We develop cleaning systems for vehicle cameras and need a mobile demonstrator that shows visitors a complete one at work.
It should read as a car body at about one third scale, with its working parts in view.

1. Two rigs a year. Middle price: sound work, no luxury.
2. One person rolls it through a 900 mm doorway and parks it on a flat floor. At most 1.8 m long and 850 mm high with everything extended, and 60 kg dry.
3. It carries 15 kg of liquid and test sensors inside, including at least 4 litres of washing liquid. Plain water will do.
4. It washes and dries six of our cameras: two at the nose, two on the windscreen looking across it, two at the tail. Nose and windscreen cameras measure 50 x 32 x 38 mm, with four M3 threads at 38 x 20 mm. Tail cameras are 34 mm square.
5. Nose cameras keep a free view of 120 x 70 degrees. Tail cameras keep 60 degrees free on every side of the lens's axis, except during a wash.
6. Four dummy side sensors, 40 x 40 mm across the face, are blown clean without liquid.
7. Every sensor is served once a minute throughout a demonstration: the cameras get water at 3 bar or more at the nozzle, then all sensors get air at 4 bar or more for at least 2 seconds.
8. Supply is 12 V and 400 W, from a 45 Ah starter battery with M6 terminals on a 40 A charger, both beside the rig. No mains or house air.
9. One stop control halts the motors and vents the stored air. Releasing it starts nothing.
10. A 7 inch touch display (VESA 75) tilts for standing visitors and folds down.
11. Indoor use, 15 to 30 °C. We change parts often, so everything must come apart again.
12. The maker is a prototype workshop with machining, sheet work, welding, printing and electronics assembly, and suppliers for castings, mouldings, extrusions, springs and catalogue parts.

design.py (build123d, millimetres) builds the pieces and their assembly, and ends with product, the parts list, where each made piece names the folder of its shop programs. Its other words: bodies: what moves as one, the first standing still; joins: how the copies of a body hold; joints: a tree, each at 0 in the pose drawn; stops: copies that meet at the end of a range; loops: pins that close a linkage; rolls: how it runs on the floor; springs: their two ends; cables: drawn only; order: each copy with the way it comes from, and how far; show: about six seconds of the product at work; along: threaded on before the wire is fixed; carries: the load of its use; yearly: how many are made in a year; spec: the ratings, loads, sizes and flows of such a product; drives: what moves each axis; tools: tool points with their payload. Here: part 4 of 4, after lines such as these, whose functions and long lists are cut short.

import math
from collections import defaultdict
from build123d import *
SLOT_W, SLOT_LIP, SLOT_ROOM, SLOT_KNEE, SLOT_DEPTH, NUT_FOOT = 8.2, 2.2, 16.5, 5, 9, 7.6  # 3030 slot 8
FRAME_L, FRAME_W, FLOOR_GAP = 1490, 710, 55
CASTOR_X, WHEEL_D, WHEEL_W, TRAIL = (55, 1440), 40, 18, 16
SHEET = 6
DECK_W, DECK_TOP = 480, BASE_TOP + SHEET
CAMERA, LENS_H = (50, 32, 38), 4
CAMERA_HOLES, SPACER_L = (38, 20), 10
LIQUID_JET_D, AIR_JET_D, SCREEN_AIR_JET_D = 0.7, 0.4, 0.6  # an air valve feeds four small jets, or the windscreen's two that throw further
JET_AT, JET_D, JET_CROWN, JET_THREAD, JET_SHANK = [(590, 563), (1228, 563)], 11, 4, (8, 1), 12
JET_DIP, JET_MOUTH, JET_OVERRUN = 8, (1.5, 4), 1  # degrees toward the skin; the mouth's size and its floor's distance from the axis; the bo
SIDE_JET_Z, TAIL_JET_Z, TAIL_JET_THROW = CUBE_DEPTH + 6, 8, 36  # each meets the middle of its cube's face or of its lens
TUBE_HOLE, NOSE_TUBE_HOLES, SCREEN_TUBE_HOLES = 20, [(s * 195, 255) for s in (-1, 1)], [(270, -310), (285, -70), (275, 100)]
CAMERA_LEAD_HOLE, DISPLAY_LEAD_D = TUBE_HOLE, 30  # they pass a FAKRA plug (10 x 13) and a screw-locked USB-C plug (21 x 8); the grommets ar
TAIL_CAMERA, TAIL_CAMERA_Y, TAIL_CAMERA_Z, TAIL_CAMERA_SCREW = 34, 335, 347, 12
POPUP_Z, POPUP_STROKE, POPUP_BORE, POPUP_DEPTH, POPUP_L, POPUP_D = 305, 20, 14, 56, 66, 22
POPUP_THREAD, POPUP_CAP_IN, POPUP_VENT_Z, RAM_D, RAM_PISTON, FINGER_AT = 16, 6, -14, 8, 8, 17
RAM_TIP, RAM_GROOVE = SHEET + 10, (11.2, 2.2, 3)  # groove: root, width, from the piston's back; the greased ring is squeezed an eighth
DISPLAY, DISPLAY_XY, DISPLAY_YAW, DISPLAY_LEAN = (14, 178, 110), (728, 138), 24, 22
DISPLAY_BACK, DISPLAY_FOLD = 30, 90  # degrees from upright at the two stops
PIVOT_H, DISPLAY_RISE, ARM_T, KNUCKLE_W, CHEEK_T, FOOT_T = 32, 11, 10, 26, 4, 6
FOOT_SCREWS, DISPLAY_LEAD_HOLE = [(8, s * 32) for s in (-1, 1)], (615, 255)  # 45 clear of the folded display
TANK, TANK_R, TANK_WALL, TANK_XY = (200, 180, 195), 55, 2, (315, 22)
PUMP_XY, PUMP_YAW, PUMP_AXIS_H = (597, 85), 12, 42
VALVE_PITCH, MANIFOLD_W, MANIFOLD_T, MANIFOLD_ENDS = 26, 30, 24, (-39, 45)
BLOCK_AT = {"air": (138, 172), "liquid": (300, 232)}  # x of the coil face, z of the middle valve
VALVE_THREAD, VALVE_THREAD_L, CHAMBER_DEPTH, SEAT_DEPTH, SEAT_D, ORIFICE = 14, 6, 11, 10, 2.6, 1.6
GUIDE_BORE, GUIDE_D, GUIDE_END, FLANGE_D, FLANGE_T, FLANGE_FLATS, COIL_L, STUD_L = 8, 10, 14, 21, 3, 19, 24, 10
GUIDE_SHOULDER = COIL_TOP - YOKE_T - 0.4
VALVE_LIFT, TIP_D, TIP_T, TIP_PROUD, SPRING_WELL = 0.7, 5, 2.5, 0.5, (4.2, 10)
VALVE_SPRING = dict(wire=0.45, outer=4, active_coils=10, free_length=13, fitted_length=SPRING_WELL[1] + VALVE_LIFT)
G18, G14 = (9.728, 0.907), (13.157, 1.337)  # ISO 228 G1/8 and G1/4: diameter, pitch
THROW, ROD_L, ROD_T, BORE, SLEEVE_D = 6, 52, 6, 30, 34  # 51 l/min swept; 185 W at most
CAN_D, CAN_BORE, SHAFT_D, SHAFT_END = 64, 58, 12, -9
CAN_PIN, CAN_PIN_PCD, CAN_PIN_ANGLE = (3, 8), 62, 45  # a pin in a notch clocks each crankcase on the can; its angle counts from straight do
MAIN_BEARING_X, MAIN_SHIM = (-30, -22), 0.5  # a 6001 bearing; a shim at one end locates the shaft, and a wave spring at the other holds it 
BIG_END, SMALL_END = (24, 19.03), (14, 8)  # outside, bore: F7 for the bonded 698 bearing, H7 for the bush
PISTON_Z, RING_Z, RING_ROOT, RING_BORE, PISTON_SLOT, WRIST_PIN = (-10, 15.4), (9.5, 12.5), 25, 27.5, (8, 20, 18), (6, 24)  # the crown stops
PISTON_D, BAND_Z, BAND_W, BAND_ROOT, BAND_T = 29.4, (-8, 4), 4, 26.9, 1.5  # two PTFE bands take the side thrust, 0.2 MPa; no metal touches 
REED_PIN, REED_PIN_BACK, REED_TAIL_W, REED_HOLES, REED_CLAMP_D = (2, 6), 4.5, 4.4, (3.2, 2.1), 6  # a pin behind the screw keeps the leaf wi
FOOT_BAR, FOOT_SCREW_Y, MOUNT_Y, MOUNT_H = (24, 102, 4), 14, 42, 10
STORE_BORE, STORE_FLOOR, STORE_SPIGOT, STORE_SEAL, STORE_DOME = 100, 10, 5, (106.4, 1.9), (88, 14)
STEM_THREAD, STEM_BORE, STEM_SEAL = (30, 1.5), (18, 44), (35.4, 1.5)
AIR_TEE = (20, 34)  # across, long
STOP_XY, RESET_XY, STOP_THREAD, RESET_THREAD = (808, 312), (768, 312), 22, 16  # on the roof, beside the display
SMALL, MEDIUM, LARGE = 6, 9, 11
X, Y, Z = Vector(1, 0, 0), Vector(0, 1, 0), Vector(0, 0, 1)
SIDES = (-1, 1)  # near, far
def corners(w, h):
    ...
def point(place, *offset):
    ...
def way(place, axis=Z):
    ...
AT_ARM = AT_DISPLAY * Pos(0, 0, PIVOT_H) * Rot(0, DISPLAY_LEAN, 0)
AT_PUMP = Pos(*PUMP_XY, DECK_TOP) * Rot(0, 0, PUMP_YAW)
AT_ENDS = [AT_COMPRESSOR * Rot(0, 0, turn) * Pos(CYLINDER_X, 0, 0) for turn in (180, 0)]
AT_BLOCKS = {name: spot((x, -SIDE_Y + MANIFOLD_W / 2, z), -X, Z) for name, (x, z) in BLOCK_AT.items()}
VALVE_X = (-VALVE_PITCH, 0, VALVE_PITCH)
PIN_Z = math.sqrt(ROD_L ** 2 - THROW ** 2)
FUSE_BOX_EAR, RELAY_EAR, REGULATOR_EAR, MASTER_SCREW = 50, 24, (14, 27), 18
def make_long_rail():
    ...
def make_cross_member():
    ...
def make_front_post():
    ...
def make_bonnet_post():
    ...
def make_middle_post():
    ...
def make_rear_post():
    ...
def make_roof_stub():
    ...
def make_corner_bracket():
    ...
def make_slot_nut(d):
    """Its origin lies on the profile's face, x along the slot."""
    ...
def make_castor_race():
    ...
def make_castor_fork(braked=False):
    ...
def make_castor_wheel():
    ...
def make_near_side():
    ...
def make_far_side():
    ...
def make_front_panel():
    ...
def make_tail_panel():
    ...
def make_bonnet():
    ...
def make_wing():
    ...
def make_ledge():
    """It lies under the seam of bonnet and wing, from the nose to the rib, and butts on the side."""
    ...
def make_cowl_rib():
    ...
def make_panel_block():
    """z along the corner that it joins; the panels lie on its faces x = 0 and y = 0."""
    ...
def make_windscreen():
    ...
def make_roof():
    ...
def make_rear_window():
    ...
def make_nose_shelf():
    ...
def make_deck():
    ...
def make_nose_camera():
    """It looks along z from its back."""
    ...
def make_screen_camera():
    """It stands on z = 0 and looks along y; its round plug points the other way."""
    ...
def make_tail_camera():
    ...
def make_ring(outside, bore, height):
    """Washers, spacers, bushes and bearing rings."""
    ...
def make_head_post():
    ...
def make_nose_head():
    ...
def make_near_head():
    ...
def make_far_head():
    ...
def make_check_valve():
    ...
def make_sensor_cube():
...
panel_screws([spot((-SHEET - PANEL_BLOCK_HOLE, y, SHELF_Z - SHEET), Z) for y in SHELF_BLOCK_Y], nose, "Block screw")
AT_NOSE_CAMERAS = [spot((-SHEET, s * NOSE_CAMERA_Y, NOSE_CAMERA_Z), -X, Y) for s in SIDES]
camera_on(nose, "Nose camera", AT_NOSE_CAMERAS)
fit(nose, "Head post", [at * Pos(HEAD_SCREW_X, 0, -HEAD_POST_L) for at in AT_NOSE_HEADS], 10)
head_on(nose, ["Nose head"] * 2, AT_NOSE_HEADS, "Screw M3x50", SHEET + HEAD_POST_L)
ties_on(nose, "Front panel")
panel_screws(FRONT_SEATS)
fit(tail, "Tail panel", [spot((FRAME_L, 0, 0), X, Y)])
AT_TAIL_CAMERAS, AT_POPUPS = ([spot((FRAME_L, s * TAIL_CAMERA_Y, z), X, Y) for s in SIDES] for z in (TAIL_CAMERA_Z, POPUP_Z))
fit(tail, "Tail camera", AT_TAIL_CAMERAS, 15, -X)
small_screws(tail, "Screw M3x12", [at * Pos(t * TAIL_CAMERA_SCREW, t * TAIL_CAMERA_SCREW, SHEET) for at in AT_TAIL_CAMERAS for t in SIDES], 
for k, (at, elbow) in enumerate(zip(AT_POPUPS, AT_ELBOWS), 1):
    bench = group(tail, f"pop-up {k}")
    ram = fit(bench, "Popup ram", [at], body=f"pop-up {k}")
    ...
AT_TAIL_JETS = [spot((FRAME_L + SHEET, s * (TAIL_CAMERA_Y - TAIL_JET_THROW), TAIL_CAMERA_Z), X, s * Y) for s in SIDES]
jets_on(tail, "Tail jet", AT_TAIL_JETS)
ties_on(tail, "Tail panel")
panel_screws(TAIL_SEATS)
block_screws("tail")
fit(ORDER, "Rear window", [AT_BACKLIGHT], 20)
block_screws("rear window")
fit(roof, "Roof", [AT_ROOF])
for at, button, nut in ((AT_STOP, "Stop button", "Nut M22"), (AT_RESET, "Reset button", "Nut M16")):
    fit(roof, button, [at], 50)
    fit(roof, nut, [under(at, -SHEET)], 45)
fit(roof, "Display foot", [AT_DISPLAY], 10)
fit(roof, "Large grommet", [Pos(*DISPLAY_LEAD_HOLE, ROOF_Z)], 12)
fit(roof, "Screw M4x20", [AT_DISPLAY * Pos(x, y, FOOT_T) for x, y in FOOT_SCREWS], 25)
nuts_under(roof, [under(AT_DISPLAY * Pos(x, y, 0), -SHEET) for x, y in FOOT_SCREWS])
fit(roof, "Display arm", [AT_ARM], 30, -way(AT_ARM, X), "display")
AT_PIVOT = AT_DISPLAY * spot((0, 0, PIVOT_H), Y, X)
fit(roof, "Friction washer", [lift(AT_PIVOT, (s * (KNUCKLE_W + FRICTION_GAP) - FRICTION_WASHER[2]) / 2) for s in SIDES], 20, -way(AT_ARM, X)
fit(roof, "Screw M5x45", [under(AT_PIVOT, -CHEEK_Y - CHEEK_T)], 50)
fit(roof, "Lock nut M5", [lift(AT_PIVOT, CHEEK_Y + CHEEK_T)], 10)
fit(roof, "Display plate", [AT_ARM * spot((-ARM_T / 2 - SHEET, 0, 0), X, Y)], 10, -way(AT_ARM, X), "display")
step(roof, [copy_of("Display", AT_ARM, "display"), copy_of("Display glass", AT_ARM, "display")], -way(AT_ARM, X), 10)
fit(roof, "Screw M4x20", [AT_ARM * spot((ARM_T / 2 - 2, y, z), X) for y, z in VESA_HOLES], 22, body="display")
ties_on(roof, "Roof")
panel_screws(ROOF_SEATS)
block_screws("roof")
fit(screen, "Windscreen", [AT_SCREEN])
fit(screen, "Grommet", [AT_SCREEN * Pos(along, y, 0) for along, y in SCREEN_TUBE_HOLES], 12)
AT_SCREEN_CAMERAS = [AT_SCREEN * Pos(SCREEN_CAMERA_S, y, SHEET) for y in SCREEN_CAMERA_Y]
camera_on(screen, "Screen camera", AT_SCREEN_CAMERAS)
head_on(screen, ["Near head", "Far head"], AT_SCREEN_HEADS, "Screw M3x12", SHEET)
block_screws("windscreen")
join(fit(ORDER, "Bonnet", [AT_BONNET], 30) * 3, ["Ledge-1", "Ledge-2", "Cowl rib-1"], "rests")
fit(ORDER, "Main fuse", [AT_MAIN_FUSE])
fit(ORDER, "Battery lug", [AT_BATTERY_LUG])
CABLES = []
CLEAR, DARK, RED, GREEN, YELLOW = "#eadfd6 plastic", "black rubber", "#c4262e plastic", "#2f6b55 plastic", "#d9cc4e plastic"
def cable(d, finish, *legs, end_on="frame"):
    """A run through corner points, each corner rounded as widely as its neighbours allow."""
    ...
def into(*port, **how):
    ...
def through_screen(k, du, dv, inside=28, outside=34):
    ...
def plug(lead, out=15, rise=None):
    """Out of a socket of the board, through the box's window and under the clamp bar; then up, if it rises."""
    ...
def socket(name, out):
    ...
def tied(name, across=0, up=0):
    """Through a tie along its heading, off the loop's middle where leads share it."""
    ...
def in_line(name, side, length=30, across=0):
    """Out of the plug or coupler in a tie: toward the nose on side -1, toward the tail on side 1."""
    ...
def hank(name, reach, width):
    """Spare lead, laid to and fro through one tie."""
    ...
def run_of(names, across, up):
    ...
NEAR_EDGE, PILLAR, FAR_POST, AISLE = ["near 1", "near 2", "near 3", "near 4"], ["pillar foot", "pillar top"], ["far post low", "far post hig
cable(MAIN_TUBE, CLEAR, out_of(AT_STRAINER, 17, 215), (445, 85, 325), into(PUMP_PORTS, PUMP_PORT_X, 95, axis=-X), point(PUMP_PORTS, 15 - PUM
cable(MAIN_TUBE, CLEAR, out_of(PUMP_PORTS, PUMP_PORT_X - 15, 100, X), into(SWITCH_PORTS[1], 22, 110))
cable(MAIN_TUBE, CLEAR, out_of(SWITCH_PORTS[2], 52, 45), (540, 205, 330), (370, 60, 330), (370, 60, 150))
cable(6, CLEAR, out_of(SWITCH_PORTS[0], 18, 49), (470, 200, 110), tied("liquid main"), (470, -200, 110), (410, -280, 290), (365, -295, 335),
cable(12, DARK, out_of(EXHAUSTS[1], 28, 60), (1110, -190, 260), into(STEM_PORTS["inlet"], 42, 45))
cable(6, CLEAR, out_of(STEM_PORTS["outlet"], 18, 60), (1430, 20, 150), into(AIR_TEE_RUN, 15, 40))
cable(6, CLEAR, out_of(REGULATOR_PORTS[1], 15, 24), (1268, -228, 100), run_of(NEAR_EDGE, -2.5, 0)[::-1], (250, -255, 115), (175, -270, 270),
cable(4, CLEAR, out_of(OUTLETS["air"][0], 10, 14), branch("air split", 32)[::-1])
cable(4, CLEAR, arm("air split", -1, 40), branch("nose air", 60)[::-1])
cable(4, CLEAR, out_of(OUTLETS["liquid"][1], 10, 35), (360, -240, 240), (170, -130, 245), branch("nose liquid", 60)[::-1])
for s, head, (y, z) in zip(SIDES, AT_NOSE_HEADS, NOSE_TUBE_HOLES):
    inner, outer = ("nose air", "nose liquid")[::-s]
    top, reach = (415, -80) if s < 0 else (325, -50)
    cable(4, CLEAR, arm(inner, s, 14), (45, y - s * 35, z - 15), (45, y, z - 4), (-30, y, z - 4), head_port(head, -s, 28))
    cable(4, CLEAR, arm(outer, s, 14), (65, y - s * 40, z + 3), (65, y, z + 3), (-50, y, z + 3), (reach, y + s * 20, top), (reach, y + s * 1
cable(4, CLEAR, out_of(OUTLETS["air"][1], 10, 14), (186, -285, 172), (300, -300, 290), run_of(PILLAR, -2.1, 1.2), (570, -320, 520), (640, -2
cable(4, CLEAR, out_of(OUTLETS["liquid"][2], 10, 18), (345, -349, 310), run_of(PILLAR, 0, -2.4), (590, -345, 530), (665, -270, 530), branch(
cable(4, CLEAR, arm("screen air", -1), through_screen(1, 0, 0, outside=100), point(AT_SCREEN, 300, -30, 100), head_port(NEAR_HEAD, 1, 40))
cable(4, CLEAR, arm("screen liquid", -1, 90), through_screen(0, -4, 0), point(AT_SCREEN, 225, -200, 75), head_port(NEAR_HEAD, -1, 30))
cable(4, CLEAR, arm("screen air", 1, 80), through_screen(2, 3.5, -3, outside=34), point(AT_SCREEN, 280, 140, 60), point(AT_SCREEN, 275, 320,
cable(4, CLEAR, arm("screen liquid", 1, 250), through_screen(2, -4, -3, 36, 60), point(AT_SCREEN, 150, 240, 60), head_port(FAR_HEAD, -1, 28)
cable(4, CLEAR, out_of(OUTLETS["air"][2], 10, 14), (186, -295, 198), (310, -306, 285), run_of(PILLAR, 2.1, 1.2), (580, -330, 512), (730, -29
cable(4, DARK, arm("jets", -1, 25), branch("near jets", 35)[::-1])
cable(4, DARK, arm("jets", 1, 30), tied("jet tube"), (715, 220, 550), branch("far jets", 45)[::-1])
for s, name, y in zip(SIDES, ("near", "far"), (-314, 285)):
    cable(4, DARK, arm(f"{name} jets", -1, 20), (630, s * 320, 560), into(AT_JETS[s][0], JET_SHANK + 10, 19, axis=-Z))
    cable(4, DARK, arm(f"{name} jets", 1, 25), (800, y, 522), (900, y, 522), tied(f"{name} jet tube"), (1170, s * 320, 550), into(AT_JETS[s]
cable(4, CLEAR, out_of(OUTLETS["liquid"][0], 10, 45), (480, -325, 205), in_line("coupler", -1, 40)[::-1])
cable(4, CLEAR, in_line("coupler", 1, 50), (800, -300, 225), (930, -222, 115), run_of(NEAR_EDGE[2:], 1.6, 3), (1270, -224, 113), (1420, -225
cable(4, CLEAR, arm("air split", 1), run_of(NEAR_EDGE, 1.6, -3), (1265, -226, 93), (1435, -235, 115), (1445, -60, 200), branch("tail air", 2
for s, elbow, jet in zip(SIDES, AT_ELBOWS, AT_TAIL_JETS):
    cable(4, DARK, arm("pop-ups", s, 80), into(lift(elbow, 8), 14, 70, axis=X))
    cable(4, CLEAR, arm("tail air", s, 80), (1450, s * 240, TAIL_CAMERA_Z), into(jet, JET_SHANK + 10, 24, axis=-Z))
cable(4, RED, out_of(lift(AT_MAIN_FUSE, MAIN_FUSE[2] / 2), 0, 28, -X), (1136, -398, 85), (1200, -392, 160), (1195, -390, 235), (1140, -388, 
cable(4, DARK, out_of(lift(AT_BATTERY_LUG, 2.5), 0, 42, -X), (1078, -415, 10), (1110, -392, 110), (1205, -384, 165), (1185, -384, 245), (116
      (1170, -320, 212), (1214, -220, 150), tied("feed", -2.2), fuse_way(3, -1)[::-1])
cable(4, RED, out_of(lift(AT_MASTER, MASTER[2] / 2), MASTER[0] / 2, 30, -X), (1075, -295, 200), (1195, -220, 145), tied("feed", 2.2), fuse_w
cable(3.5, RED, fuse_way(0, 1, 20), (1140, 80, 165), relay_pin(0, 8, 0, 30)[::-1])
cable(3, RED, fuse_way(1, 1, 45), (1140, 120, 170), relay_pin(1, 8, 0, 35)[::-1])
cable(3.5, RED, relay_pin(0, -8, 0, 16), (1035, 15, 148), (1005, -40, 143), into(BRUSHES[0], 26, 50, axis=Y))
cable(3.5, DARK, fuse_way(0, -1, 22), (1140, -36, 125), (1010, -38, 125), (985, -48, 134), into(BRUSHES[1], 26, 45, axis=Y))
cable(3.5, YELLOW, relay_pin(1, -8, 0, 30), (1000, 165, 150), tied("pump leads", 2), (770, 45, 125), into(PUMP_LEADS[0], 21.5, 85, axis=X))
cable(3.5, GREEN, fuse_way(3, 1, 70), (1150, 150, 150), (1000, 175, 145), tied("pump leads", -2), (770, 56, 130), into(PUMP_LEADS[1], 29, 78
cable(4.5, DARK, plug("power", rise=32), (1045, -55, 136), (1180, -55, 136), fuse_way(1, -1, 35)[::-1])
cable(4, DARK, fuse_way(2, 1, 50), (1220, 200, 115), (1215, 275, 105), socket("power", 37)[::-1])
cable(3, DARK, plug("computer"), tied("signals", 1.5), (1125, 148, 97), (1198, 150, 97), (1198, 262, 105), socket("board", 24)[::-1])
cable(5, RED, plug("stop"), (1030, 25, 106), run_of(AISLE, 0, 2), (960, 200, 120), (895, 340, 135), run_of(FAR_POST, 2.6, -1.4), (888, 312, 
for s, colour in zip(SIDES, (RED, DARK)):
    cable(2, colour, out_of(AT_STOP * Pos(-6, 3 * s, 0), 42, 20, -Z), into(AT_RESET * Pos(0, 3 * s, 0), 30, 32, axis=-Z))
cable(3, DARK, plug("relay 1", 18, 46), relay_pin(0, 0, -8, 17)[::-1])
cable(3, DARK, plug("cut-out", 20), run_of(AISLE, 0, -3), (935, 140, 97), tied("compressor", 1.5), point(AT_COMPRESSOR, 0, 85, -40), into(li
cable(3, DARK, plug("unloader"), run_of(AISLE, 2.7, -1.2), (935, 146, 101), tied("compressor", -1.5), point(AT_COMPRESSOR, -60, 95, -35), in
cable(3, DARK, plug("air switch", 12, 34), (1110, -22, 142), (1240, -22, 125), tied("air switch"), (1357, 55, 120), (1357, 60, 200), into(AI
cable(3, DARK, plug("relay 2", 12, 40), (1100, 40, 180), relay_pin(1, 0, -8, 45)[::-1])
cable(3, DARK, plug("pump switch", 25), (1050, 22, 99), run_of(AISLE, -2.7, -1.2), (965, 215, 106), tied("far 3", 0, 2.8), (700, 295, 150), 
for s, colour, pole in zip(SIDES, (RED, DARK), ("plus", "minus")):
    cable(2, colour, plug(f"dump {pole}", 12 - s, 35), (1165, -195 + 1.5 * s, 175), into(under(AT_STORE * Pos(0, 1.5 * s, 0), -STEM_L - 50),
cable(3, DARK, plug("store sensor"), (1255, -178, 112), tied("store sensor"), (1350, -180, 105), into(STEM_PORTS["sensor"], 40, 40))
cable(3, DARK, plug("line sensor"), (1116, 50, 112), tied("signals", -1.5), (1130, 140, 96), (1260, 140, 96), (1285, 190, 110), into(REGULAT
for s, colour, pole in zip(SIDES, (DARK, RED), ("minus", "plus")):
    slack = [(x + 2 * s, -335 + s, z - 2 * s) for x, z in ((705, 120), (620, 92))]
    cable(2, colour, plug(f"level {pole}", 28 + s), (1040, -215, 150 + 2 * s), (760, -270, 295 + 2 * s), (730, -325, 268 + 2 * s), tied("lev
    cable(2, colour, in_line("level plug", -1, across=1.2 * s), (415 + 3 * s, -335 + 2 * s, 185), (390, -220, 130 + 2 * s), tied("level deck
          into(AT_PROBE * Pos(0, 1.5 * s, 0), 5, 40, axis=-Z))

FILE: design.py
cable(5, DARK, plug("liquid valves", 22), (930, -300, 170), (820, -310, 160), tied("liquid lead rear"), tied("liquid lead front"), (520, -347, 195), in_line("valve plug", 1)[::-1])
cable(5, DARK, in_line("valve plug", -1, 25), (365, -275, 252), into(lift(AT_BLOCKS["liquid"], 15), 25, 45, axis=Y))
cable(4, RED, plug("air valves"), (900, -290, 230), (810, -315, 245), tied("air lead rear"), (560, -342, 305), (440, -342, 312), tied("air lead front"), (330, -315, 278), (250, -245, 230),
      into(lift(AT_BLOCKS["air"], 15), 25, 60, axis=Y))
# Video: one coax from each camera to the computer, and one USB-C lead from there to the display, which also carries its power and touch
NEAR_CAMERA, FAR_CAMERA = AT_NOSE_CAMERAS
cable(4, DARK, socket("near nose", 22), run_of(["far 3", "far 2"], 2.2, -0.8), (735, 180, 96), tied("nose coax"), (720, -205, 112), run_of(NEAR_EDGE[:2], 1.6, 3)[::-1], (230, -215, 125), (90, -235, 170),
      into(NEAR_CAMERA, -SPACER_L, 65, axis=-Z))
cable(4, DARK, socket("far nose", 34), run_of(["far 3", "far 2"], -2.2, -0.8), tied("far 1"), (270, 300, 130), tied("far wing"), (235, 305, 310), into(FAR_CAMERA, -SPACER_L, 80, axis=-Z))
NEAR_SCREEN_RUN = [*socket("near screen", 48), (1250, 286, 105), *tied("rear far", -2.2), (1448, 130, 97), *tied("rear middle"), (1415, -165, 97), *tied("rear near"), (1270, -275, 92), (1090, -320, 170),
                   *hank("lower hank", 72, 26), (895, -340, 265), *tied("near post"), (890, -305, 480), (800, -300, 500), (760, -325, 560), *hank("upper hank", 66, 26), (640, -305, 575)]
FAR_SCREEN_RUN = [*socket("far screen", 50), (915, 335, 130), *run_of(FAR_POST, 0, 3.2), (895, 295, 470), (790, 230, 520), *tied("far coax")]
for k, (camera, run) in enumerate(zip(AT_SCREEN_CAMERAS, (NEAR_SCREEN_RUN, FAR_SCREEN_RUN))):
    cable(4, DARK, run, through_screen(2 * k, 4 - 4 * k, 4 * k, outside=26), into(lift(camera, SPACER_L + CAMERA[1] / 2), CAMERA[2] / 2 + 46, 22, axis=-Y))
for s, camera, name in zip(SIDES, AT_TAIL_CAMERAS, ("near tail", "far tail")):
    across = [(1255, 296, 105), *tied("rear far", 2.2), (1470, 125, 115), *tied("tail middle"), (1480, -280, 135)] if s < 0 else [(1260, 306, 110), (1470, 280, 130)]
    cable(3, DARK, socket(name, 63 + 5 * s), across, tied(name), (1440, s * 290, 300), (1435, s * 305, 335), into(camera, 30, 25, axis=-Z))
cable(5, DARK, socket("display", 64), (925, 345, 130), run_of(FAR_POST, -2.6, -1.4), (900, 305, 495), (810, 255, 510), tied("display"), (660, 255, 560), (*DISPLAY_LEAD_HOLE, 555), (*DISPLAY_LEAD_HOLE, 660),
      (590, 300, 680), (660, 325, 670), into(AT_ARM * Pos(-ARM_T / 2 - SHEET - DISPLAY[0] / 2, 0, DISPLAY_RISE + 12), DISPLAY[1] / 2, 50, axis=Y), end_on="display")


def copies(name, piece):
    return [place * piece for place in PLACES[name]]


if __name__ == "__main__":
    assembly = Compound(children=[
        *copies("Long rail", make_long_rail()),  # Long rail
        *copies("Cross member", make_cross_member()),  # Cross member
        *copies("Front post", make_front_post()),  # Front post
        *copies("Bonnet post", make_bonnet_post()),  # Bonnet post
        *copies("Middle post", make_middle_post()),  # Middle post
        *copies("Rear post", make_rear_post()),  # Rear post
        *copies("Roof stub", make_roof_stub()),  # Roof stub
        *copies("Near side", make_near_side()),  # Near side
        *copies("Far side", make_far_side()),  # Far side
        *copies("Front panel", make_front_panel()),  # Front panel
        *copies("Tail panel", make_tail_panel()),  # Tail panel
        *copies("Bonnet", make_bonnet()),  # Bonnet
        *copies("Wing", make_wing()),  # Wing
        *copies("Ledge", make_ledge()),  # Ledge
        *copies("Cowl rib", make_cowl_rib()),  # Cowl rib
        *copies("Panel block", make_panel_block()),  # Panel block
        *copies("Windscreen", make_windscreen()),  # Windscreen
        *copies("Roof", make_roof()),  # Roof
        *copies("Rear window", make_rear_window()),  # Rear window
        *copies("Nose shelf", make_nose_shelf()),  # Nose shelf
        *copies("Deck", make_deck()),  # Deck
        *copies("Display plate", make_display_plate()),  # Display plate
        *copies("Control lid", make_control_lid()),  # Control lid
        *copies("Head post", make_head_post()),  # Head post
        *copies("Tank ring", make_tank_ring()),  # Tank ring
        *copies("Nose head", make_nose_head()),  # Nose head
        *copies("Near head", make_near_head()),  # Near head
        *copies("Far head", make_far_head()),  # Far head
        *copies("Friction washer", make_friction_washer()),  # Friction washer
        *copies("Pin pad", make_pin_pad()),  # Pin pad
        *copies("Cord grip", make_cord_grip()),  # Cord grip
        *copies("Sensor cube", make_sensor_cube()),  # Sensor cube
        *copies("Air jet", make_air_jet()),  # Air jet
        *copies("Tail jet", make_tail_jet()),  # Tail jet
        *copies("Popup barrel", make_popup_barrel()),  # Popup barrel
        *copies("Popup cap", make_popup_cap()),  # Popup cap
        *copies("Popup ram", make_popup_ram()),  # Popup ram
        *copies("Popup head", make_popup_head()),  # Popup head
        *copies("Popup spring", make_popup_spring()),  # Popup spring
        *copies("Display arm", make_display_arm()),  # Display arm
        *copies("Display foot", make_display_foot()),  # Display foot
        *copies("Pump hood", make_pump_hood()),  # Pump hood
        *copies("Switch foot", make_switch_foot()),  # Switch foot
        *copies("Manifold", make_manifold()),  # Manifold
        *copies("Guide tube", make_guide_tube()),  # Guide tube
        *copies("Plunger", make_plunger()),  # Plunger
        *copies("Plunger tip", make_plunger_tip()),  # Plunger tip
        *copies("Valve spring", make_valve_spring()),  # Valve spring
        *copies("Crankcase", make_crankcase()),  # Crankcase
        *copies("Crank cover", make_crank_cover()),  # Crank cover
        *copies("Crank", make_crank()),  # Crank
        *copies("Crank washer", make_crank_washer()),  # Crank washer
        *copies("Connecting rod", make_connecting_rod()),  # Connecting rod
        *copies("Piston", make_piston()),  # Piston
        *copies("Sleeve", make_sleeve()),  # Sleeve
        *copies("Barrel", make_barrel()),  # Barrel
        *copies("Reed", make_reed()),  # Reed
        *copies("Reed stop", make_reed_stop()),  # Reed stop
        *copies("Reed clamp", make_reed_clamp()),  # Reed clamp
        *copies("Valve plate", make_valve_plate()),  # Valve plate
        *copies("Head gasket", make_head_gasket()),  # Head gasket
        *copies("Cylinder head", make_cylinder_head()),  # Cylinder head
        *copies("Head bridge", make_head_bridge()),  # Head bridge
        *copies("Crossover pipe", make_crossover_pipe()),  # Crossover pipe
        *copies("Foot bar", make_foot_bar()),  # Foot bar
        *copies("Compressor guard", make_compressor_guard()),  # Compressor guard
        *copies("Hose shutter", make_hose_shutter()),  # Hose shutter
        *copies("Store base", make_store_base()),  # Store base
        *copies("Store cap", make_store_cap()),  # Store cap
        *copies("Store stem", make_store_stem()),  # Store stem
        *copies("Store bracket", make_store_bracket()),  # Store bracket
        *copies("Board", make_board()),  # Board
        *copies("Control box", make_control_box()),  # Control box
        *copies("Lead clamp", make_lead_clamp()),  # Lead clamp
        *copies("Corner bracket", make_corner_bracket()),  # Corner bracket
        *copies("Slot nut M5", make_slot_nut(5)),  # Slot nut M5
        *copies("Slot nut M6", make_slot_nut(6)),  # Slot nut M6
        *copies("Slot nut M8", make_slot_nut(8)),  # Slot nut M8
        *copies("Castor race", make_castor_race()),  # Castor race
        *copies("Castor fork", make_castor_fork()),  # Castor fork
        *copies("Braked fork", make_castor_fork(braked=True)),  # Braked fork
        *copies("Castor wheel", make_castor_wheel()),  # Castor wheel
        *copies("Nose camera", make_nose_camera()),  # Nose camera
        *copies("Screen camera", make_screen_camera()),  # Screen camera
        *copies("Tail camera", make_tail_camera()),  # Tail camera
        *copies("Camera spacer", make_ring(9, 3.3, SPACER_L)),  # Camera spacer
        *copies("Check valve", make_check_valve()),  # Check valve
        *copies("Display", make_display()),  # Display
        *copies("Display glass", make_display_glass()),  # Display glass
        *copies("Tank", make_tank()),  # Tank
        *copies("Level probe", make_level_probe()),  # Level probe
        *copies("Strainer", make_strainer()),  # Strainer
        *copies("Pump", make_pump()),  # Pump
        *copies("Pump rotor", make_pump_rotor()),  # Pump rotor
        *copies("Pump switch", make_screw_in(G18[0], 24, 30, 78)),  # Pump switch
        *copies("Bypass valve", make_screw_in(G14[0], 17, 19, 52, 6)),  # Bypass valve
        *copies("Line sensor", make_screw_in(G18[0], 17, 17, 40)),  # Line sensor
        *copies("Store sensor", make_screw_in(G14[0], 17, 17, 40)),  # Store sensor
        *copies("Relief valve", make_screw_in(G14[0], 15, 13, 22)),  # Relief valve
        *copies("Intake filter", make_screw_in(G18[0], 13, 12, 16)),  # Intake filter
        *copies("Unloader valve", make_screw_in(G18[0], 14, 17, 38, 2)),  # Unloader valve
        *copies("Leader end", make_screw_in(G18[0], 14, 13, 28, 6)),  # Leader end
        *copies("Outlet check valve", make_screw_in(G14[0], 17, 16, 42, 6)),  # Outlet check valve
        *copies("Tube fitting", make_screw_in(G18[0], 13, 12, 15, 4)),  # Tube fitting
        *copies("Stem fitting", make_screw_in(G14[0], 15, 15, 18, 6)),  # Stem fitting
        *copies("Hose fitting", make_screw_in(G14[0], 17, 17, 22, 7)),  # Hose fitting
        *copies("Grommet", make_grommet(TUBE_HOLE)),  # Grommet
        *copies("Large grommet", make_grommet(DISPLAY_LEAD_D)),  # Large grommet
        *copies("Sill guard", make_sill_guard()),  # Sill guard
        *copies("Small tie", make_tie(SMALL)),  # Small tie
        *copies("Medium tie", make_tie(MEDIUM)),  # Medium tie
        *copies("Large tie", make_tie(LARGE)),  # Large tie
        *copies("Inlet fitting", make_screw_in(G18[0], 12, 12, 12, 4)),  # Inlet fitting
        *copies("Outlet fitting", make_screw_in(5, 9, 9, 10, 2.5)),  # Outlet fitting
        *copies("Elbow", make_elbow()),  # Elbow
        *copies("Tee", make_tee()),  # Tee
        *copies("Coupler", make_in_line(14, 44, 4)),  # Coupler
        *copies("Lead plug", make_in_line(14, 30, 6)),  # Lead plug
        *copies("Pipe fitting", make_pipe_fitting()),  # Pipe fitting
        *copies("Coil", make_coil()),  # Coil
        *copies("Coil plug", make_coil_plug()),  # Coil plug
        *copies("Thermal cut-out", make_thermal_cut_out()),  # Thermal cut-out
        *copies("Air tee", make_air_tee()),  # Air tee
        *copies("Air switch", make_screw_in(G18[0], 22, 24, 45)),  # Air switch
        *copies("Rubber mount", make_rubber_mount()),  # Rubber mount
        *copies("Magnet can", make_magnet_can()),  # Magnet can
        *copies("Armature", make_armature()),  # Armature
        *copies("Brush plate", make_brush_plate()),  # Brush plate
        *copies("Main bearing inner", make_ring(17.1, SHAFT_D, 8)),  # Main bearing inner
        *copies("Main bearing outer", make_ring(28, 17.2, 8)),  # Main bearing outer
        *copies("Bearing spring", make_ring(27.6, 22, MAIN_SHIM)),  # Bearing spring
        *copies("Bearing shim", make_ring(27.9, 22, MAIN_SHIM)),  # Bearing shim
        *copies("Rod bearing inner", make_ring(11.5, 8, ROD_T)),  # Rod bearing inner
        *copies("Rod bearing outer", make_ring(19, 11.6, ROD_T)),  # Rod bearing outer
        *copies("Rod bush", make_ring(SMALL_END[1], WRIST_PIN[0] + 0.04, ROD_T)),  # Rod bush
        *copies("Piston ring", make_ring(BORE, RING_BORE, RING_Z[1] - RING_Z[0] - 0.1)),  # Piston ring
        *copies("Guide band", make_ring(BAND_ROOT + 2 * BAND_T, BAND_ROOT, BAND_W - 0.1)),  # Guide band
        *copies("Wrist pin", make_rod(WRIST_PIN[0], 0, WRIST_PIN[1])),  # Wrist pin
        *copies("Can pin", make_rod(CAN_PIN[0], 0, CAN_PIN[1])),  # Can pin
        *copies("Reed pin", make_rod(REED_PIN[0], 0, REED_PIN[1])),  # Reed pin
        *copies("Pinch screw", make_cap_screw(5, 16)),  # Pinch screw
        *copies("Set screw", make_rod(5, -6, 0)),  # Set screw
        *copies("Tie rod", make_rod(4, -TIE_ROD_L, 0)),  # Tie rod
        *copies("Gauge", make_gauge()),  # Gauge
        *copies("Dump valve", make_dump_valve()),  # Dump valve
        *copies("Regulator", make_regulator()),  # Regulator
        *copies("Fuse box", make_fuse_box()),  # Fuse box
        *copies("Relay", make_relay()),  # Relay
        *copies("Computer", make_computer()),  # Computer
        *copies("Main fuse", make_main_fuse()),  # Main fuse
        *copies("Battery lug", make_battery_lug()),  # Battery lug
        *copies("Master switch", make_master_switch()),  # Master switch
        *copies("Stop button", make_stop_button()),  # Stop button
        *copies("Reset button", make_reset_button()),  # Reset button
        *copies("Nut M22", make_nut(STOP_THREAD, 27, 5)),  # Nut M22
        *copies("Nut M16", make_nut(RESET_THREAD, 19, 3)),  # Nut M16
        *copies("Deck insert", make_insert()),  # Deck insert
        *copies("Nut M10", make_nut(10, 16, 5)),  # Nut M10
        *copies("Nut M3", make_nut(3, 5.5, 2.4)),  # Nut M3
        *copies("Nut M8", make_nut(8, 13, 4)),  # Nut M8
        *copies("Lock nut M4", make_lock_nut(4, 7, 3.2, 5)),  # Lock nut M4
        *copies("Lock nut M5", make_lock_nut(5, 8, 4.7, 6.2)),  # Lock nut M5
        *copies("Nylon washer", make_ring(10, 5.3, 1)),  # Nylon washer
        *copies("Washer M3", make_ring(7, 3.2, 0.5)),  # Washer M3
        *copies("Washer M6", make_ring(18, 6.4, 1.6)),  # Washer M6
        *copies("Washer M4", make_ring(9, 4.3, 0.8)),  # Washer M4
        *copies("Screw M6x12", make_cap_screw(6, 12)),  # Screw M6x12
        *copies("Screw M6x16", make_cap_screw(6, 16)),  # Screw M6x16
        *copies("Screw M5x16", make_cap_screw(5, 16)),  # Screw M5x16
        *copies("Screw M5x25", make_cap_screw(5, 25)),  # Screw M5x25
        *copies("Screw M5x35", make_cap_screw(5, 35)),  # Screw M5x35
        *copies("Screw M5x45", make_cap_screw(5, 45)),  # Screw M5x45
        *copies("Screw M4x75", make_cap_screw(4, 75)),  # Screw M4x75
        *copies("Screw M3x22", make_cap_screw(3, 22)),  # Screw M3x22
        *copies("Screw M3x50", make_cap_screw(3, 50)),  # Screw M3x50
        *copies("Screw M5x14", make_button_screw(5, 14)),  # Screw M5x14
        *copies("Block screw", make_button_screw(5, 16)),  # Block screw
        *copies("Screw M4x8", make_button_screw(4, 8)),  # Screw M4x8
        *copies("Screw M4x12", make_button_screw(4, 12)),  # Screw M4x12
        *copies("Screw M4x16", make_button_screw(4, 16)),  # Screw M4x16
        *copies("Screw M4x20", make_button_screw(4, 20)),  # Screw M4x20
        *copies("Screw M3x5", make_button_screw(3, 5)),  # Screw M3x5
        *copies("Screw M3x12", make_button_screw(3, 12)),  # Screw M3x12
        *copies("Tapping screw 9.5", make_tapping_screw(9.5)),  # Tapping screw 9.5
        *copies("Tapping screw 13", make_tapping_screw(13)),  # Tapping screw 13
        *copies("Sleeve seal", make_o_ring(34, 1.5)),  # Sleeve seal
        *copies("Store seal", make_o_ring(100, 2.5)),  # Store seal
        *copies("Stem seal", make_o_ring(30, 2)),  # Stem seal
        *copies("Valve seal", make_o_ring(14, 1.5)),  # Valve seal
        *copies("Ram seal", make_o_ring(RAM_GROOVE[0], 1.6)),  # Ram seal
        *copies("Ring energiser", make_o_ring(25, 1.5)),  # Ring energiser
    ])

BLACK, WHITE = "black plastic", "white plastic"
COARSE = {3: 0.5, 4: 0.7, 5: 0.8, 6: 1, 8: 1.25}


def female(size, start, along, length):
    d, pitch = size if isinstance(size, tuple) else (size, COARSE[size])
    return {"male": False, "d": d, "pitch": pitch, "from": numbers(start), "to": numbers(Vector(start) + along * length)}


def male(*thread):
    return {**female(*thread), "male": True}


def made(folder, material, finish, **more):
    return {"folder": folder, "material": material, "finish": finish, **more}


def bought(name, finish, material, grams, *threads, **more):
    return {"bought": name, "finish": finish, "material": material, "grams": grams, **({"threads": list(threads)} if threads else {}), **more}


def joint(name, kind, on, moves, place, axis=Z, **more):
    return {"name": name, "type": kind, "on": on, "moves": moves, "at": numbers(place.position), "axis": numbers(way(place, axis)), **more}


VALVES = [f"{medium} valve {k}" for medium in BLOCK_AT for k in (1, 2, 3)]
PAYLOAD_KG = 15  # washer liquid and test sensors
TILT = [-DISPLAY_FOLD - DISPLAY_LEAN, DISPLAY_BACK - DISPLAY_LEAN]
JET_THREADS = [male(JET_THREAD, (0, 0, -JET_SHANK), Z, JET_SHANK - 3), female(5, (0, 0, -JET_SHANK), Z, 6)]

product = {
    "name": "Sensor cleaning demonstrator",
    "yearly": 2,
    "pieces": {
        "Long rail": made("long_rail", "aluminium 6063-T6", "aluminium"),
        "Cross member": made("cross_member", "aluminium 6063-T6", "aluminium"),
        "Front post": made("front_post", "aluminium 6063-T6", "aluminium"),
        "Bonnet post": made("bonnet_post", "aluminium 6063-T6", "aluminium"),
        "Middle post": made("middle_post", "aluminium 6063-T6", "aluminium"),
        "Rear post": made("rear_post", "aluminium 6063-T6", "aluminium"),
        "Roof stub": made("roof_stub", "aluminium 6063-T6", "aluminium"),
        "Near side": made("near_side", "acrylic", "clear"),
        "Far side": made("far_side", "acrylic", "clear"),
        "Front panel": made("front_panel", "acrylic", "clear"),
        "Tail panel": made("tail_panel", "acrylic", "clear"),
        "Bonnet": made("bonnet", "acrylic", "clear"),
        "Wing": made("wing", "acrylic", "clear"),
        "Ledge": made("ledge", "acrylic", "clear"),
        "Cowl rib": made("cowl_rib", "acrylic", "clear"),
        "Panel block": made("panel_block", "acrylic", "clear"),
        "Windscreen": made("windscreen", "acrylic", "clear"),
        "Roof": made("roof", "acrylic", "clear"),
        "Rear window": made("rear_window", "acrylic", "clear"),
        "Nose shelf": made("nose_shelf", "acrylic", "clear"),
        "Deck": made("deck", "acrylic", "clear"),
        "Display plate": made("display_plate", "acrylic", "clear"),
        "Control lid": made("control_lid", "acrylic", "clear"),
        "Head post": made("head_post", "acrylic", "clear"),
        "Tank ring": made("tank_ring", "acrylic", "clear"),
        "Nose head": made("nose_head", "resin", BLACK),
        "Near head": made("near_head", "resin", BLACK),
        "Far head": made("far_head", "resin", BLACK),
        "Friction washer": made("friction_washer", "rubber NBR", "black rubber"),
        "Pin pad": made("pin_pad", "PTFE", WHITE),
        "Cord grip": made("cord_grip", "PA12", WHITE),
        "Sensor cube": made("sensor_cube", "PA12", WHITE),
        "Air jet": made("air_jet", "aluminium 6061-T6", "black anodised", threads=JET_THREADS),
        "Tail jet": made("tail_jet", "aluminium 6061-T6", "black anodised", threads=JET_THREADS),

        "Popup barrel": made("popup_barrel", "acetal (POM)", WHITE, threads=[female((POPUP_THREAD, 1), (0, 0, 0), -Z, 7), female(5, (0, 0, -POPUP_L), Z, 6)]),
        "Popup cap": made("popup_cap", "acetal (POM)", WHITE, threads=[male((POPUP_THREAD, 1), (0, 0, -POPUP_CAP_IN), Z, POPUP_CAP_IN + 3)]),
        "Popup ram": made("popup_ram", "stainless steel 303", "stainless steel"),
        "Popup head": made("popup_head", "resin", BLACK),
        "Popup spring": made("popup_spring", "stainless steel 304", "stainless steel"),
        "Display arm": made("display_arm", "PA12", BLACK),
        "Display foot": made("display_foot", "PA12", BLACK),
        "Pump hood": made("pump_hood", "PA12", "#26242a plastic"),
        "Switch foot": made("switch_foot", "acetal (POM)", BLACK),
        "Manifold": made("manifold", "aluminium 6061-T6", "aluminium", threads=[female((VALVE_THREAD, 1), (x, 0, 0), -Z, VALVE_THREAD_L + 1) for x in VALVE_X]),
        "Guide tube": made("guide_tube", "stainless steel 430", "stainless steel", threads=[male((VALVE_THREAD, 1), (0, 0, -VALVE_THREAD_L), Z, VALVE_THREAD_L - 2), male(5, (0, 0, GUIDE_SHOULDER + 1.5), Z, STUD_L - 1.5)]),
        "Plunger": made("plunger", "stainless steel 430", "stainless steel"),
        "Plunger tip": made("plunger_tip", "rubber EPDM", "black rubber"),
        "Valve spring": made("valve_spring", "stainless steel 304", "stainless steel"),
        "Crankcase": made("crankcase", "aluminium 6061-T6", "black anodised"),
        "Crank cover": made("crank_cover", "aluminium 6061-T6", "black anodised"),
        "Crank": made("crank", "steel C45", "blackened steel"),
        "Crank washer": made("crank_washer", "stainless steel 304", "stainless steel"),
        "Connecting rod": made("connecting_rod", "aluminium 7075-T6", "aluminium"),
        "Piston": made("piston", "aluminium 6061-T6", "aluminium"),
        "Sleeve": made("sleeve", "stainless steel 304", "stainless steel"),
        "Barrel": made("barrel", "aluminium 6061-T6", "aluminium"),
        "Reed": made("reed", "stainless spring steel 301", "stainless steel"),
        "Reed stop": made("reed_stop", "stainless steel 304", "stainless steel"),
        "Reed clamp": made("reed_clamp", "stainless steel 304", "stainless steel"),
        "Valve plate": made("valve_plate", "stainless steel 304", "stainless steel"),
        "Head gasket": made("head_gasket", "rubber FKM", "black rubber"),
        "Cylinder head": made("cylinder_head", "aluminium 6061-T6", "aluminium"),
        "Head bridge": made("head_bridge", "aluminium 5052-H32", "aluminium"),
        "Crossover pipe": made("crossover_pipe", "aluminium 6061-T4", "aluminium"),
        "Foot bar": made("foot_bar", "aluminium 5052-H32", "black anodised"),
        "Compressor guard": made("compressor_guard", "aluminium 5052-H32", "aluminium"),
        "Hose shutter": made("hose_shutter", "aluminium 5052-H32", "aluminium"),
        "Store base": made("store_base", "aluminium 6061-T6", "black anodised", threads=[female(STEM_THREAD, (0, 0, 0), Z, STORE_FLOOR)]),
        "Store cap": made("store_cap", "aluminium 6061-T6", "black anodised"),
        "Store stem": made("store_stem", "aluminium 6061-T6", "black anodised", threads=[male(STEM_THREAD, (0, 0, 3), Z, STORE_FLOOR - 3)]),
        "Store bracket": made("store_bracket", "PA12", WHITE),
        "Board": made("board", "FR4", "green"),
        "Control box": made("control_box", "PA12", BLACK),
        "Lead clamp": made("lead_clamp", "aluminium 5052-H32", "black anodised"),
        "Corner bracket": bought("die-cast corner bracket 3030", "aluminium", "aluminium A380", 24),
        "Slot nut M5": bought("spring-ball slot nut M5 for an 8 mm slot", "zinc steel", "steel", 7, female(5, (0, 0, -SLOT_LIP), -Z, NUT_FOOT - SLOT_LIP)),
        "Slot nut M6": bought("spring-ball slot nut M6 for an 8 mm slot", "zinc steel", "steel", 7, female(6, (0, 0, -SLOT_LIP), -Z, NUT_FOOT - SLOT_LIP)),
        "Slot nut M8": bought("spring-ball slot nut M8 for an 8 mm slot", "zinc steel", "steel", 7, female(8, (0, 0, -SLOT_LIP), -Z, NUT_FOOT - SLOT_LIP)),
        "Castor race": bought("swivel castor 40 mm, M8 stem, 40 kg", "zinc steel", "steel", 60, male(8, (0, 0, FLOOR_GAP), Z, 8)),
        "Castor fork": bought("swivel castor 40 mm, M8 stem, 40 kg", "blackened steel", "steel", 45),
        "Braked fork": bought("swivel castor 40 mm, M8 stem, 40 kg", "blackened steel", "steel", 60),
        "Castor wheel": bought("swivel castor 40 mm, M8 stem, 40 kg", "black plastic", "PA6", 26),
        "Nose camera": bought("sealed vehicle camera 1.5 W, GMSL2 video and 12 V on one coax, rear lead with a FAKRA plug", "black plastic", "PC-ABS", 85, *(female(3, (x, y, 0), Z, 8) for x, y in corners(*CAMERA_HOLES))),
        "Screen camera": bought("sealed vehicle camera 1.5 W, GMSL2 video and 12 V on one coax, round plug", "black plastic", "PC-ABS", 105, *(female(3, (x, y, 0), Z, 8) for x, y in corners(*CAMERA_HOLES))),
        "Tail camera": bought("sealed reversing camera 1 W, GMSL2 video and 12 V on one coax", "light grey plastic", "PC-ABS", 45, *(female(3, (s * TAIL_CAMERA_SCREW, s * TAIL_CAMERA_SCREW, 0), -Z, 8) for s in SIDES)),
        "Camera spacer": bought("nylon spacer 9 x 3.3 x 10", "white plastic", "PA6", 0.6),
        "Check valve": bought("miniature check valve with 5 mm spigot, push-in for 4 mm tube, EPDM", "white plastic", "PC", 1),
        "Display": bought("7 inch touch display 5 V 4 W, video, touch and power on one USB-C lead, VESA 75", "black plastic", "ABS", 300, *(female(4, (-ARM_T / 2 - SHEET, y, z), -X, 8) for y, z in VESA_HOLES)),
        "Display glass": bought("7 inch touch display 5 V 4 W, video, touch and power on one USB-C lead, VESA 75", "#050505 paint", "glass", 20),
        "Tank": bought("HDPE canister with its top cut off, 5 litres", "#e9ebe6 plastic", "HDPE", 290),
        "Level probe": bought("two-wire resistive liquid level probe 5 V, 400 ohms full and 1000 empty, bulkhead M8 x 1", "black plastic", "PP", 12, male((8, 1), (0, 0, -7), Z, 7 + TANK_WALL)),
        "Strainer": bought("weighted suction strainer, push-in for 10 mm tube", "white plastic", "PP", 30),
        "Pump": bought("diaphragm pump 12 V 80 W, 4 l/min at 5.5 bar, 7 bar at most, push-in for 10 mm tube, with motor and damper", "black plastic", "PA6-GF30", 1050),
        "Pump rotor": bought("diaphragm pump 12 V 80 W, 4 l/min at 5.5 bar, 7 bar at most, push-in for 10 mm tube, with motor and damper", "steel", "steel", 450),
        "Pump switch": bought("liquid pressure switch 5 A, opens at 6.5 bar, G1/8", "#6b6a45 plastic", "brass", 110, male(G18, (0, 0, 0), -Z, 7)),
        "Bypass valve": bought("water bypass valve 5.5 bar, 6 l/min, G1/4, push-in return for 10 mm tube", "black plastic", "brass", 70, male(G14, (0, 0, 0), -Z, 7)),
        "Line sensor": bought("pressure sensor 10 bar, 5 V, G1/8", "stainless steel", "stainless steel 304", 45, male(G18, (0, 0, 0), -Z, 7)),
        "Store sensor": bought("pressure sensor 16 bar, 5 V, G1/4", "stainless steel", "stainless steel 304", 50, male(G14, (0, 0, 0), -Z, 7)),
        "Relief valve": bought("relief valve 11 bar, G1/4", "blackened steel", "brass", 28, male(G14, (0, 0, 0), -Z, 7)),
        "Intake filter": bought("sintered intake filter G1/8", "stainless steel", "stainless steel 304", 10, male(G18, (0, 0, 0), -Z, 7)),
        "Unloader valve": bought("normally open solenoid unloader valve 12 V 3 W, G1/8, PTFE seat, class H coil", "black plastic", "brass", 50, male(G18, (0, 0, 0), -Z, 7)),
        "Leader end": bought("crimped G1/8 swivel end of a steel-braided PTFE leader hose, 260 C, 20 bar", "blackened steel", "stainless steel 304", 25, male(G18, (0, 0, 0), -Z, 7)),
        "Outlet check valve": bought("check valve G1/4 on the leader hose's swivel end, FKM seat, 200 C, 16 bar", "blackened steel", "brass", 50, male(G14, (0, 0, 0), -Z, 7)),
        "Tube fitting": bought("push-in fitting G1/8 for 6 mm tube, 16 bar", "black plastic", "brass", 10, male(G18, (0, 0, 0), -Z, 7)),
        "Stem fitting": bought("push-in fitting G1/4 for 6 mm tube, 16 bar", "black plastic", "brass", 16, male(G14, (0, 0, 0), -Z, 7)),
        "Hose fitting": bought("push-in fitting G1/4 for 10 mm tube, 16 bar", "black plastic", "brass", 22, male(G14, (0, 0, 0), -Z, 7)),
        "Grommet": bought("split silicone grommet for a 20 mm hole in 6 mm sheet", "clear", "rubber silicone", 1),
        "Large grommet": bought("split silicone grommet for a 30 mm hole in 6 mm sheet", "clear", "rubber silicone", 2),
        "Sill guard": bought("edge guard clip for 6 mm sheet, 100 long", "clear", "LDPE", 2),
        "Small tie": bought("releasable push-mount cable tie 4 x 100 for a 5 mm hole", "black plastic", "PA6", 0.6),
        "Medium tie": bought("releasable push-mount cable tie 4 x 125 for a 5 mm hole", "black plastic", "PA6", 0.7),
        "Large tie": bought("releasable push-mount cable tie 4 x 150 for a 5 mm hole", "black plastic", "PA6", 0.8),
        "Inlet fitting": bought("push-in fitting G1/8 for 6 mm tube", "#c8403c plastic", "acetal (POM)", 4, male(G18, (0, 0, 0), -Z, 7)),
        "Outlet fitting": bought("push-in fitting M5 for 4 mm tube", "#c8403c plastic", "acetal (POM)", 2, male(5, (0, 0, 0), -Z, 4.5)),
        "Elbow": bought("push-in elbow M5 for 4 mm tube", "black plastic", "acetal (POM)", 3, male(5, (0, 0, 0), -Z, 4.5)),
        "Tee": bought("push-in tee for 4 mm tube", "black plastic", "acetal (POM)", 4),
        "Coupler": bought("push-in coupler for 4 mm tube", "black plastic", "acetal (POM)", 4),
        "Lead plug": bought("sealed in-line plug and socket", "black plastic", "PA6", 4),
        "Pipe fitting": bought("compression fitting G1/8 for 8 mm pipe", "nickel", "brass", 18, male(G18, (0, 0, 0), -Z, 7)),
        "Coil": bought("encapsulated solenoid coil with yoke 12 V 8 W", "#c9c6bd plastic", "PBT-GF30", 55),
        "Coil plug": bought("keyed 4-pole plug for three coils", "#c9c6bd plastic", "PBT-GF30", 8),
        "Thermal cut-out": bought("bimetal thermal cut-out 5 A, opens at 80 C, stud M10 x 1, silicone lead", "aluminium", "aluminium", 30, male((10, 1), (0, 0, 0), -Z, 12)),
        "Air tee": bought("run tee G1/8, one male and two female ends", "nickel", "brass", 85, male(G18, (0, 0, 0), -Z, 7), female(G18, (0, 0, AIR_TEE[1]), -Z, 8), female(G18, (AIR_TEE[0] / 2, 0, AIR_TEE[1] / 2), -X, 8)),
        "Air switch": bought("air pressure switch 5 A, closes at 8 and opens at 10 bar, G1/8", "black plastic", "brass", 50, male(G18, (0, 0, 0), -Z, 7)),
        "Rubber mount": bought("rubber mount 15 x 10 with two M4 studs", "black rubber", "steel and NR", 7, male(4, (0, 0, 0), -Z, SHEET), male(4, (0, 0, MOUNT_H), Z, 10)),
        "Magnet can": bought("brushed magnet motor kit 12 V 200 W 3000 rpm, 12 mm double shaft, with a 130 C winding protector", "zinc steel", "steel", 750),
        "Armature": bought("brushed magnet motor kit 12 V 200 W 3000 rpm, 12 mm double shaft, with a 130 C winding protector", "copper", "steel", 760),
        "Brush plate": bought("brushed magnet motor kit 12 V 200 W 3000 rpm, 12 mm double shaft, with a 130 C winding protector", "#c9a227 plastic", "bakelite", 35),
        "Main bearing inner": {"bought": "BEARING 6001"},
        "Main bearing outer": {"bought": "BEARING 6001"},
        "Bearing spring": bought("wave spring washer for a 28 mm bearing seat, 50 N at 0.5 mm", "blackened steel", "spring steel", 0.4),
        "Bearing shim": bought("shim ring DIN 988 22 x 28 x 0.5", "steel", "steel", 0.9),
        "Rod bearing inner": {"bought": "BEARING 698"},
        "Rod bearing outer": {"bought": "BEARING 698"},
        "Rod bush": bought("PTFE-lined steel-backed bush 6 x 8 x 6", "zinc steel", "steel", 1),
        "Piston ring": bought("PTFE slide ring 30 x 27.5 x 2.9", "#3a3530 plastic", "PTFE", 1, flexible=True),
        "Guide band": bought("split carbon-filled PTFE guide band 30 x 1.5 x 3.9", "#3a3530 plastic", "PTFE", 1, flexible=True),
        "Wrist pin": {"bought": "ISO2338 6x24"},
        "Can pin": {"bought": "ISO2338 3x8"},
        "Reed pin": {"bought": "ISO2338 2x6", "finish": "stainless steel"},
        "Pinch screw": {"bought": "ISO4762 M5x16", "finish": "blackened steel"},  # class 12.9
        "Set screw": {"bought": "ISO4026 M5x6"},
        "Tie rod": {"bought": "ROD M4x248"},
        "Gauge": bought("pressure gauge 50 mm, 16 bar, G1/4", "stainless steel", "stainless steel 304", 90, male(G14, (0, 0, 0), -Z, 9)),
        "Dump valve": bought("normally open solenoid dump valve 12 V 3 W, G1/8", "black plastic", "brass", 95, male(G18, (0, 0, 0), -Z, 7)),
        "Regulator": bought("air regulator with filter 5.5 bar, G1/8", "black plastic", "zinc", 190, *(female(G18, along * 20 + Z * 22, -along, 9) for along in (X, -X, Y))),
        "Fuse box": bought("blade fuse box with minus bar: 30, 10, 7.5 and 5 A", "black plastic", "PA6", 120),
        "Relay": bought("relay 12 V 40 A, makes 120 A, in its socket", "black plastic", "PA6", 50),
        "Computer": bought("fanless vision computer 12 V 15 W: six GMSL2 camera inputs with power over coax, USB-C with DisplayPort and 5 V 1.5 A out, 5 V serial port", "black anodised", "aluminium", 480),
        "Main fuse": bought("battery terminal fuse 40 A 32 V, breaks 2000 A, in an insulated holder with an M6 eye", "#c4262e plastic", "PA6", 14),
        "Battery lug": bought("crimp ring terminal M6 for 6 mm2", "nickel", "copper", 3),
        "Master switch": bought("toggle master switch 12 V 50 A, bears 150 A for 5 s, covered terminals", "black plastic", "PA6", 45, *(female(4, (s * MASTER_SCREW, 0, 0), Z, 9) for s in SIDES)),
        "Stop button": bought("latching stop button 22 mm, 10 A", "#b8281e plastic", "PA6", 40, male((STOP_THREAD, 1), (0, 0, 0), -Z, 16)),
        "Reset button": bought("push button 16 mm, 10 A, normally open", "#2b5fa8 plastic", "PA6", 12, male((RESET_THREAD, 1), (0, 0, 0), -Z, 14)),
        "Nut M22": bought("panel nut M22 x 1", "black plastic", "PA6", 2, female((STOP_THREAD, 1), (0, 0, 0), Z, 5)),
        "Nut M16": bought("panel nut M16 x 1", "black plastic", "PA6", 1, female((RESET_THREAD, 1), (0, 0, 0), Z, 3)),
        "Deck insert": {"bought": "INSERT M4x6"},
        "Nut M10": {"bought": "ISO4035 M10x1"},
        "Nut M3": {"bought": "ISO4032 M3"},
        "Nut M8": {"bought": "ISO4035 M8x1"},
        "Lock nut M4": {"bought": "ISO10511 M4"},
        "Lock nut M5": {"bought": "ISO10511 M5"},
        "Nylon washer": {"bought": "NYLON M5"},
        "Washer M3": {"bought": "ISO7089 M3"},
        "Washer M6": bought("large washer ISO 7093 M6", "zinc steel", "steel", 3),
        "Washer M4": {"bought": "ISO7089 M4"},
        "Screw M6x12": {"bought": "ISO4762 M6x12", "finish": "stainless steel"},
        "Screw M6x16": {"bought": "ISO4762 M6x16", "finish": "stainless steel"},
        "Screw M5x16": {"bought": "ISO4762 M5x16", "finish": "stainless steel"},
        "Screw M5x25": {"bought": "ISO4762 M5x25", "finish": "stainless steel"},
        "Screw M5x35": {"bought": "ISO4762 M5x35", "finish": "stainless steel"},
        "Screw M5x45": {"bought": "ISO4762 M5x45", "finish": "stainless steel"},
        "Screw M4x75": {"bought": "ISO4762 M4x75", "finish": "stainless steel"},
        "Screw M3x22": {"bought": "ISO4762 M3x22", "finish": "stainless steel"},
        "Screw M3x50": {"bought": "ISO4762 M3x50", "finish": "stainless steel"},
        "Screw M5x14": {"bought": "ISO7380 M5x14", "finish": "stainless steel"},
        "Block screw": {"bought": "ISO7380 M5x16", "finish": "stainless steel"},
        "Screw M4x8": {"bought": "ISO7380 M4x8", "finish": "stainless steel"},
        "Screw M4x12": {"bought": "ISO7380 M4x12", "finish": "stainless steel"},
        "Screw M4x16": {"bought": "ISO7380 M4x16", "finish": "stainless steel"},
        "Screw M4x20": {"bought": "ISO7380 M4x20", "finish": "stainless steel"},
        "Screw M3x5": {"bought": "ISO7380 M3x5", "finish": "stainless steel"},
        "Screw M3x12": {"bought": "ISO7380 M3x12", "finish": "stainless steel"},
        "Tapping screw 9.5": {"bought": "TAPPING 2.9x9.5"},
        "Tapping screw 13": {"bought": "TAPPING 2.9x13"},
        "Sleeve seal": {"bought": "ORING 34x1.5", "material": "rubber FKM"},
        "Store seal": {"bought": "ORING 100x2.5", "material": "rubber NBR"},
        "Stem seal": {"bought": "ORING 30x2", "material": "rubber NBR"},
        "Valve seal": {"bought": "ORING 14x1.5", "material": "rubber EPDM"},
        "Ram seal": {"bought": "ORING 11.2x1.6", "material": "rubber EPDM"},
        "Ring energiser": {"bought": "ORING 25x1.5", "material": "rubber FKM"},
    },
    "bodies": dict(BODIES),
    "joins": JOINS,
    "joints": [
        *[joint(f"swivel {k}", "hinge", "frame", f"fork {k}", lift(at, 45)) for k, at in enumerate(CASTORS, 1)],
        *[joint(f"wheel {k}", "hinge", f"fork {k}", f"wheel {k}", at * Pos(TRAIL, 0, WHEEL_D / 2), Y) for k, at in enumerate(CASTORS, 1)],
        joint("display tilt", "hinge", "frame", "display", AT_PIVOT, range=TILT, holds_by=["Friction washer-1", "Display arm-1"]),
        joint("compressor", "hinge", "frame", "crank", AT_MOTOR),
        *[joint(f"rod {k}", "hinge", "crank", f"rod {k}", end * Pos(0, -THROW, 0), X) for k, end in enumerate(AT_ENDS, 1)],
        *[joint(f"piston {k}", "slide", "frame", f"piston {k}", lift(end, PIN_Z), range=[ROD_L - THROW - PIN_Z, ROD_L + THROW - PIN_Z]) for k, end in enumerate(AT_ENDS, 1)],
        joint("pump", "hinge", "frame", "pump rotor", AT_PUMP * Pos(0, -60, PUMP_AXIS_H), Y),
        *[joint(name, "slide", "frame", f"plunger {k}", at, range=[0, VALVE_LIFT]) for k, (name, at) in enumerate(zip(VALVES, AT_VALVES), 1)],
        *[joint(f"pop-up {k}", "slide", "frame", f"pop-up {k}", at, range=[0, POPUP_STROKE]) for k, at in enumerate(AT_POPUPS, 1)],
    ],
    "loops": [{"between": [f"rod {k}", f"piston {k}"], "at": numbers(point(end, 0, 0, PIN_Z)), "axis": numbers(SHAFT)} for k, end in enumerate(AT_ENDS, 1)],
    "stops": [
        *[{"joint": "display tilt", "at": at, "between": ["Display arm-1", "Display foot-1"]} for at in TILT],
        *[{"joint": name, "at": 0, "between": [f"Plunger tip-{k}", f"Manifold-{(k + 2) // 3}"]} for k, name in enumerate(VALVES, 1)],
        *[{"joint": name, "at": VALVE_LIFT, "between": [f"Plunger-{k}", f"Guide tube-{k}"]} for k, name in enumerate(VALVES, 1)],
        *[{"joint": f"pop-up {k}", "at": at, "between": [f"Popup ram-{k}", f"{stop}-{k}"]} for k in (1, 2) for at, stop in ((0, "Popup barrel"), (POPUP_STROKE, "Popup cap"))],
    ],
    "springs": [
        *[{"copy": f"Valve spring-{k}", "from": ["frame", numbers(point(at, 0, 0, GUIDE_END))], "to": [f"plunger {k}", numbers(point(at, 0, 0, GUIDE_END - VALVE_SPRING["fitted_length"]))]}
          for k, at in enumerate(AT_VALVES, 1)],
        *[{"copy": f"Popup spring-{k}", "from": ["frame", numbers(point(at, 0, 0, -POPUP_CAP_IN))], "to": [f"pop-up {k}", numbers(point(at, 0, 0, RAM_PISTON - POPUP_DEPTH))]}
          for k, at in enumerate(AT_POPUPS, 1)],
    ],
    "rolls": {"along": [-1, 0, 0], "wheels": [[f"wheel {k}", f"Castor wheel-{k}"] for k in (1, 2, 3, 4)]},
    # A plunger is pulled with 8 N against 2 N of spring and 3 N of pressure; the pop-ups are water cylinders behind liquid valve 1
    "drives": [
        {"joint": "compressor", "by": ["Magnet can-1", "Armature-1"], "rated": 0.6, "peak": 2.4, "speed": 18000},
        {"joint": "pump", "by": ["Pump-1", "Pump rotor-1"], "rated": 0.2, "peak": 0.6, "speed": 18000},
        *[{"joint": name, "by": [f"Coil-{k}", f"Plunger-{k}"], "rated": 8, "peak": 10, "speed": 50} for k, name in enumerate(VALVES, 1)],
        *[{"joint": f"pop-up {k}", "by": [f"Popup barrel-{k}", f"Popup ram-{k}"], "rated": 60, "peak": 80, "speed": 40} for k in (1, 2)],
    ],
    "tools": [{"on": "Deck-1", "at": [FRAME_L / 2, 0, DECK_TOP], "payload_kg": PAYLOAD_KG}],

    "cables": CABLES,
    "order": ORDER,
    "carries": [{"on": ["Deck-1"], "newtons": 10 * PAYLOAD_KG}],
    "show": [
        {"move": {"roll": 250, "display tilt": -70}, "seconds": 1},
        {"move": {"display tilt": 5, "compressor": 720}, "seconds": 1},
        {"move": {"compressor": 1440, "pump": 720, **{name: VALVE_LIFT for name in VALVES[3:]}, "pop-up 1": POPUP_STROKE, "pop-up 2": POPUP_STROKE}, "seconds": 1},
        {"move": {"compressor": 1800, "pump": 1080}, "seconds": 0.5, "steady": True},
        *[{"move": {"compressor": 2160 + 360 * k, **{name: VALVE_LIFT if name == blowing else 0 for name in VALVES}, "pop-up 1": 0, "pop-up 2": 0}, "seconds": 0.5}
          for k, blowing in enumerate(VALVES[:3])],
        {"move": {"compressor": 3600, **{name: 0 for name in VALVES[:3]}, "display tilt": 0, "roll": 0}, "seconds": 1},
    ],
    "spec": {
        "grams": 54000, "volts": 12, "watts": 400,
        "mates": [["Display arm-1", "VESA 75"]],
        "loads": [{"in": "Store base-1", "bar": 10}, {"in": "Store cap-1", "bar": 10}, {"in": "Popup barrel-1", "bar": 5.5}, {"in": "Switch foot-1", "bar": 6.5}],
        "flows": [{"of": "air" if name.startswith("air") else "water", "bar": 5.5, "in": numbers(point(INLETS[name.split()[0]], 0, 0, -9)), "out": numbers(point(at, 0, 0, 6 - MANIFOLD_T)),
                   "open": {name: VALVE_LIFT}, "shut": {name: 0}, "bore": 1} for name, at in zip(VALVES, AT_VALVES)]
        + [{"of": "water", "bar": 5.5, "in": numbers(point(at, 0, 0, 6 - POPUP_L)), "out": numbers(point(at, 0, 0, RAM_TIP + 1.5)), "bore": 2} for at in AT_POPUPS]
        + [{"of": "air", "bar": 5.2, "in": numbers(point(at, 0, 0, 7 - JET_SHANK)), "out": numbers(point(at, *(Z * height + JET_AIM * (JET_MOUTH[1] + 0.5)))), "bore": AIR_JET_D / 2}
           for at, height in ((AT_JETS[-1][0], SIDE_JET_Z), (AT_TAIL_JETS[0], TAIL_JET_Z))],
    },
}
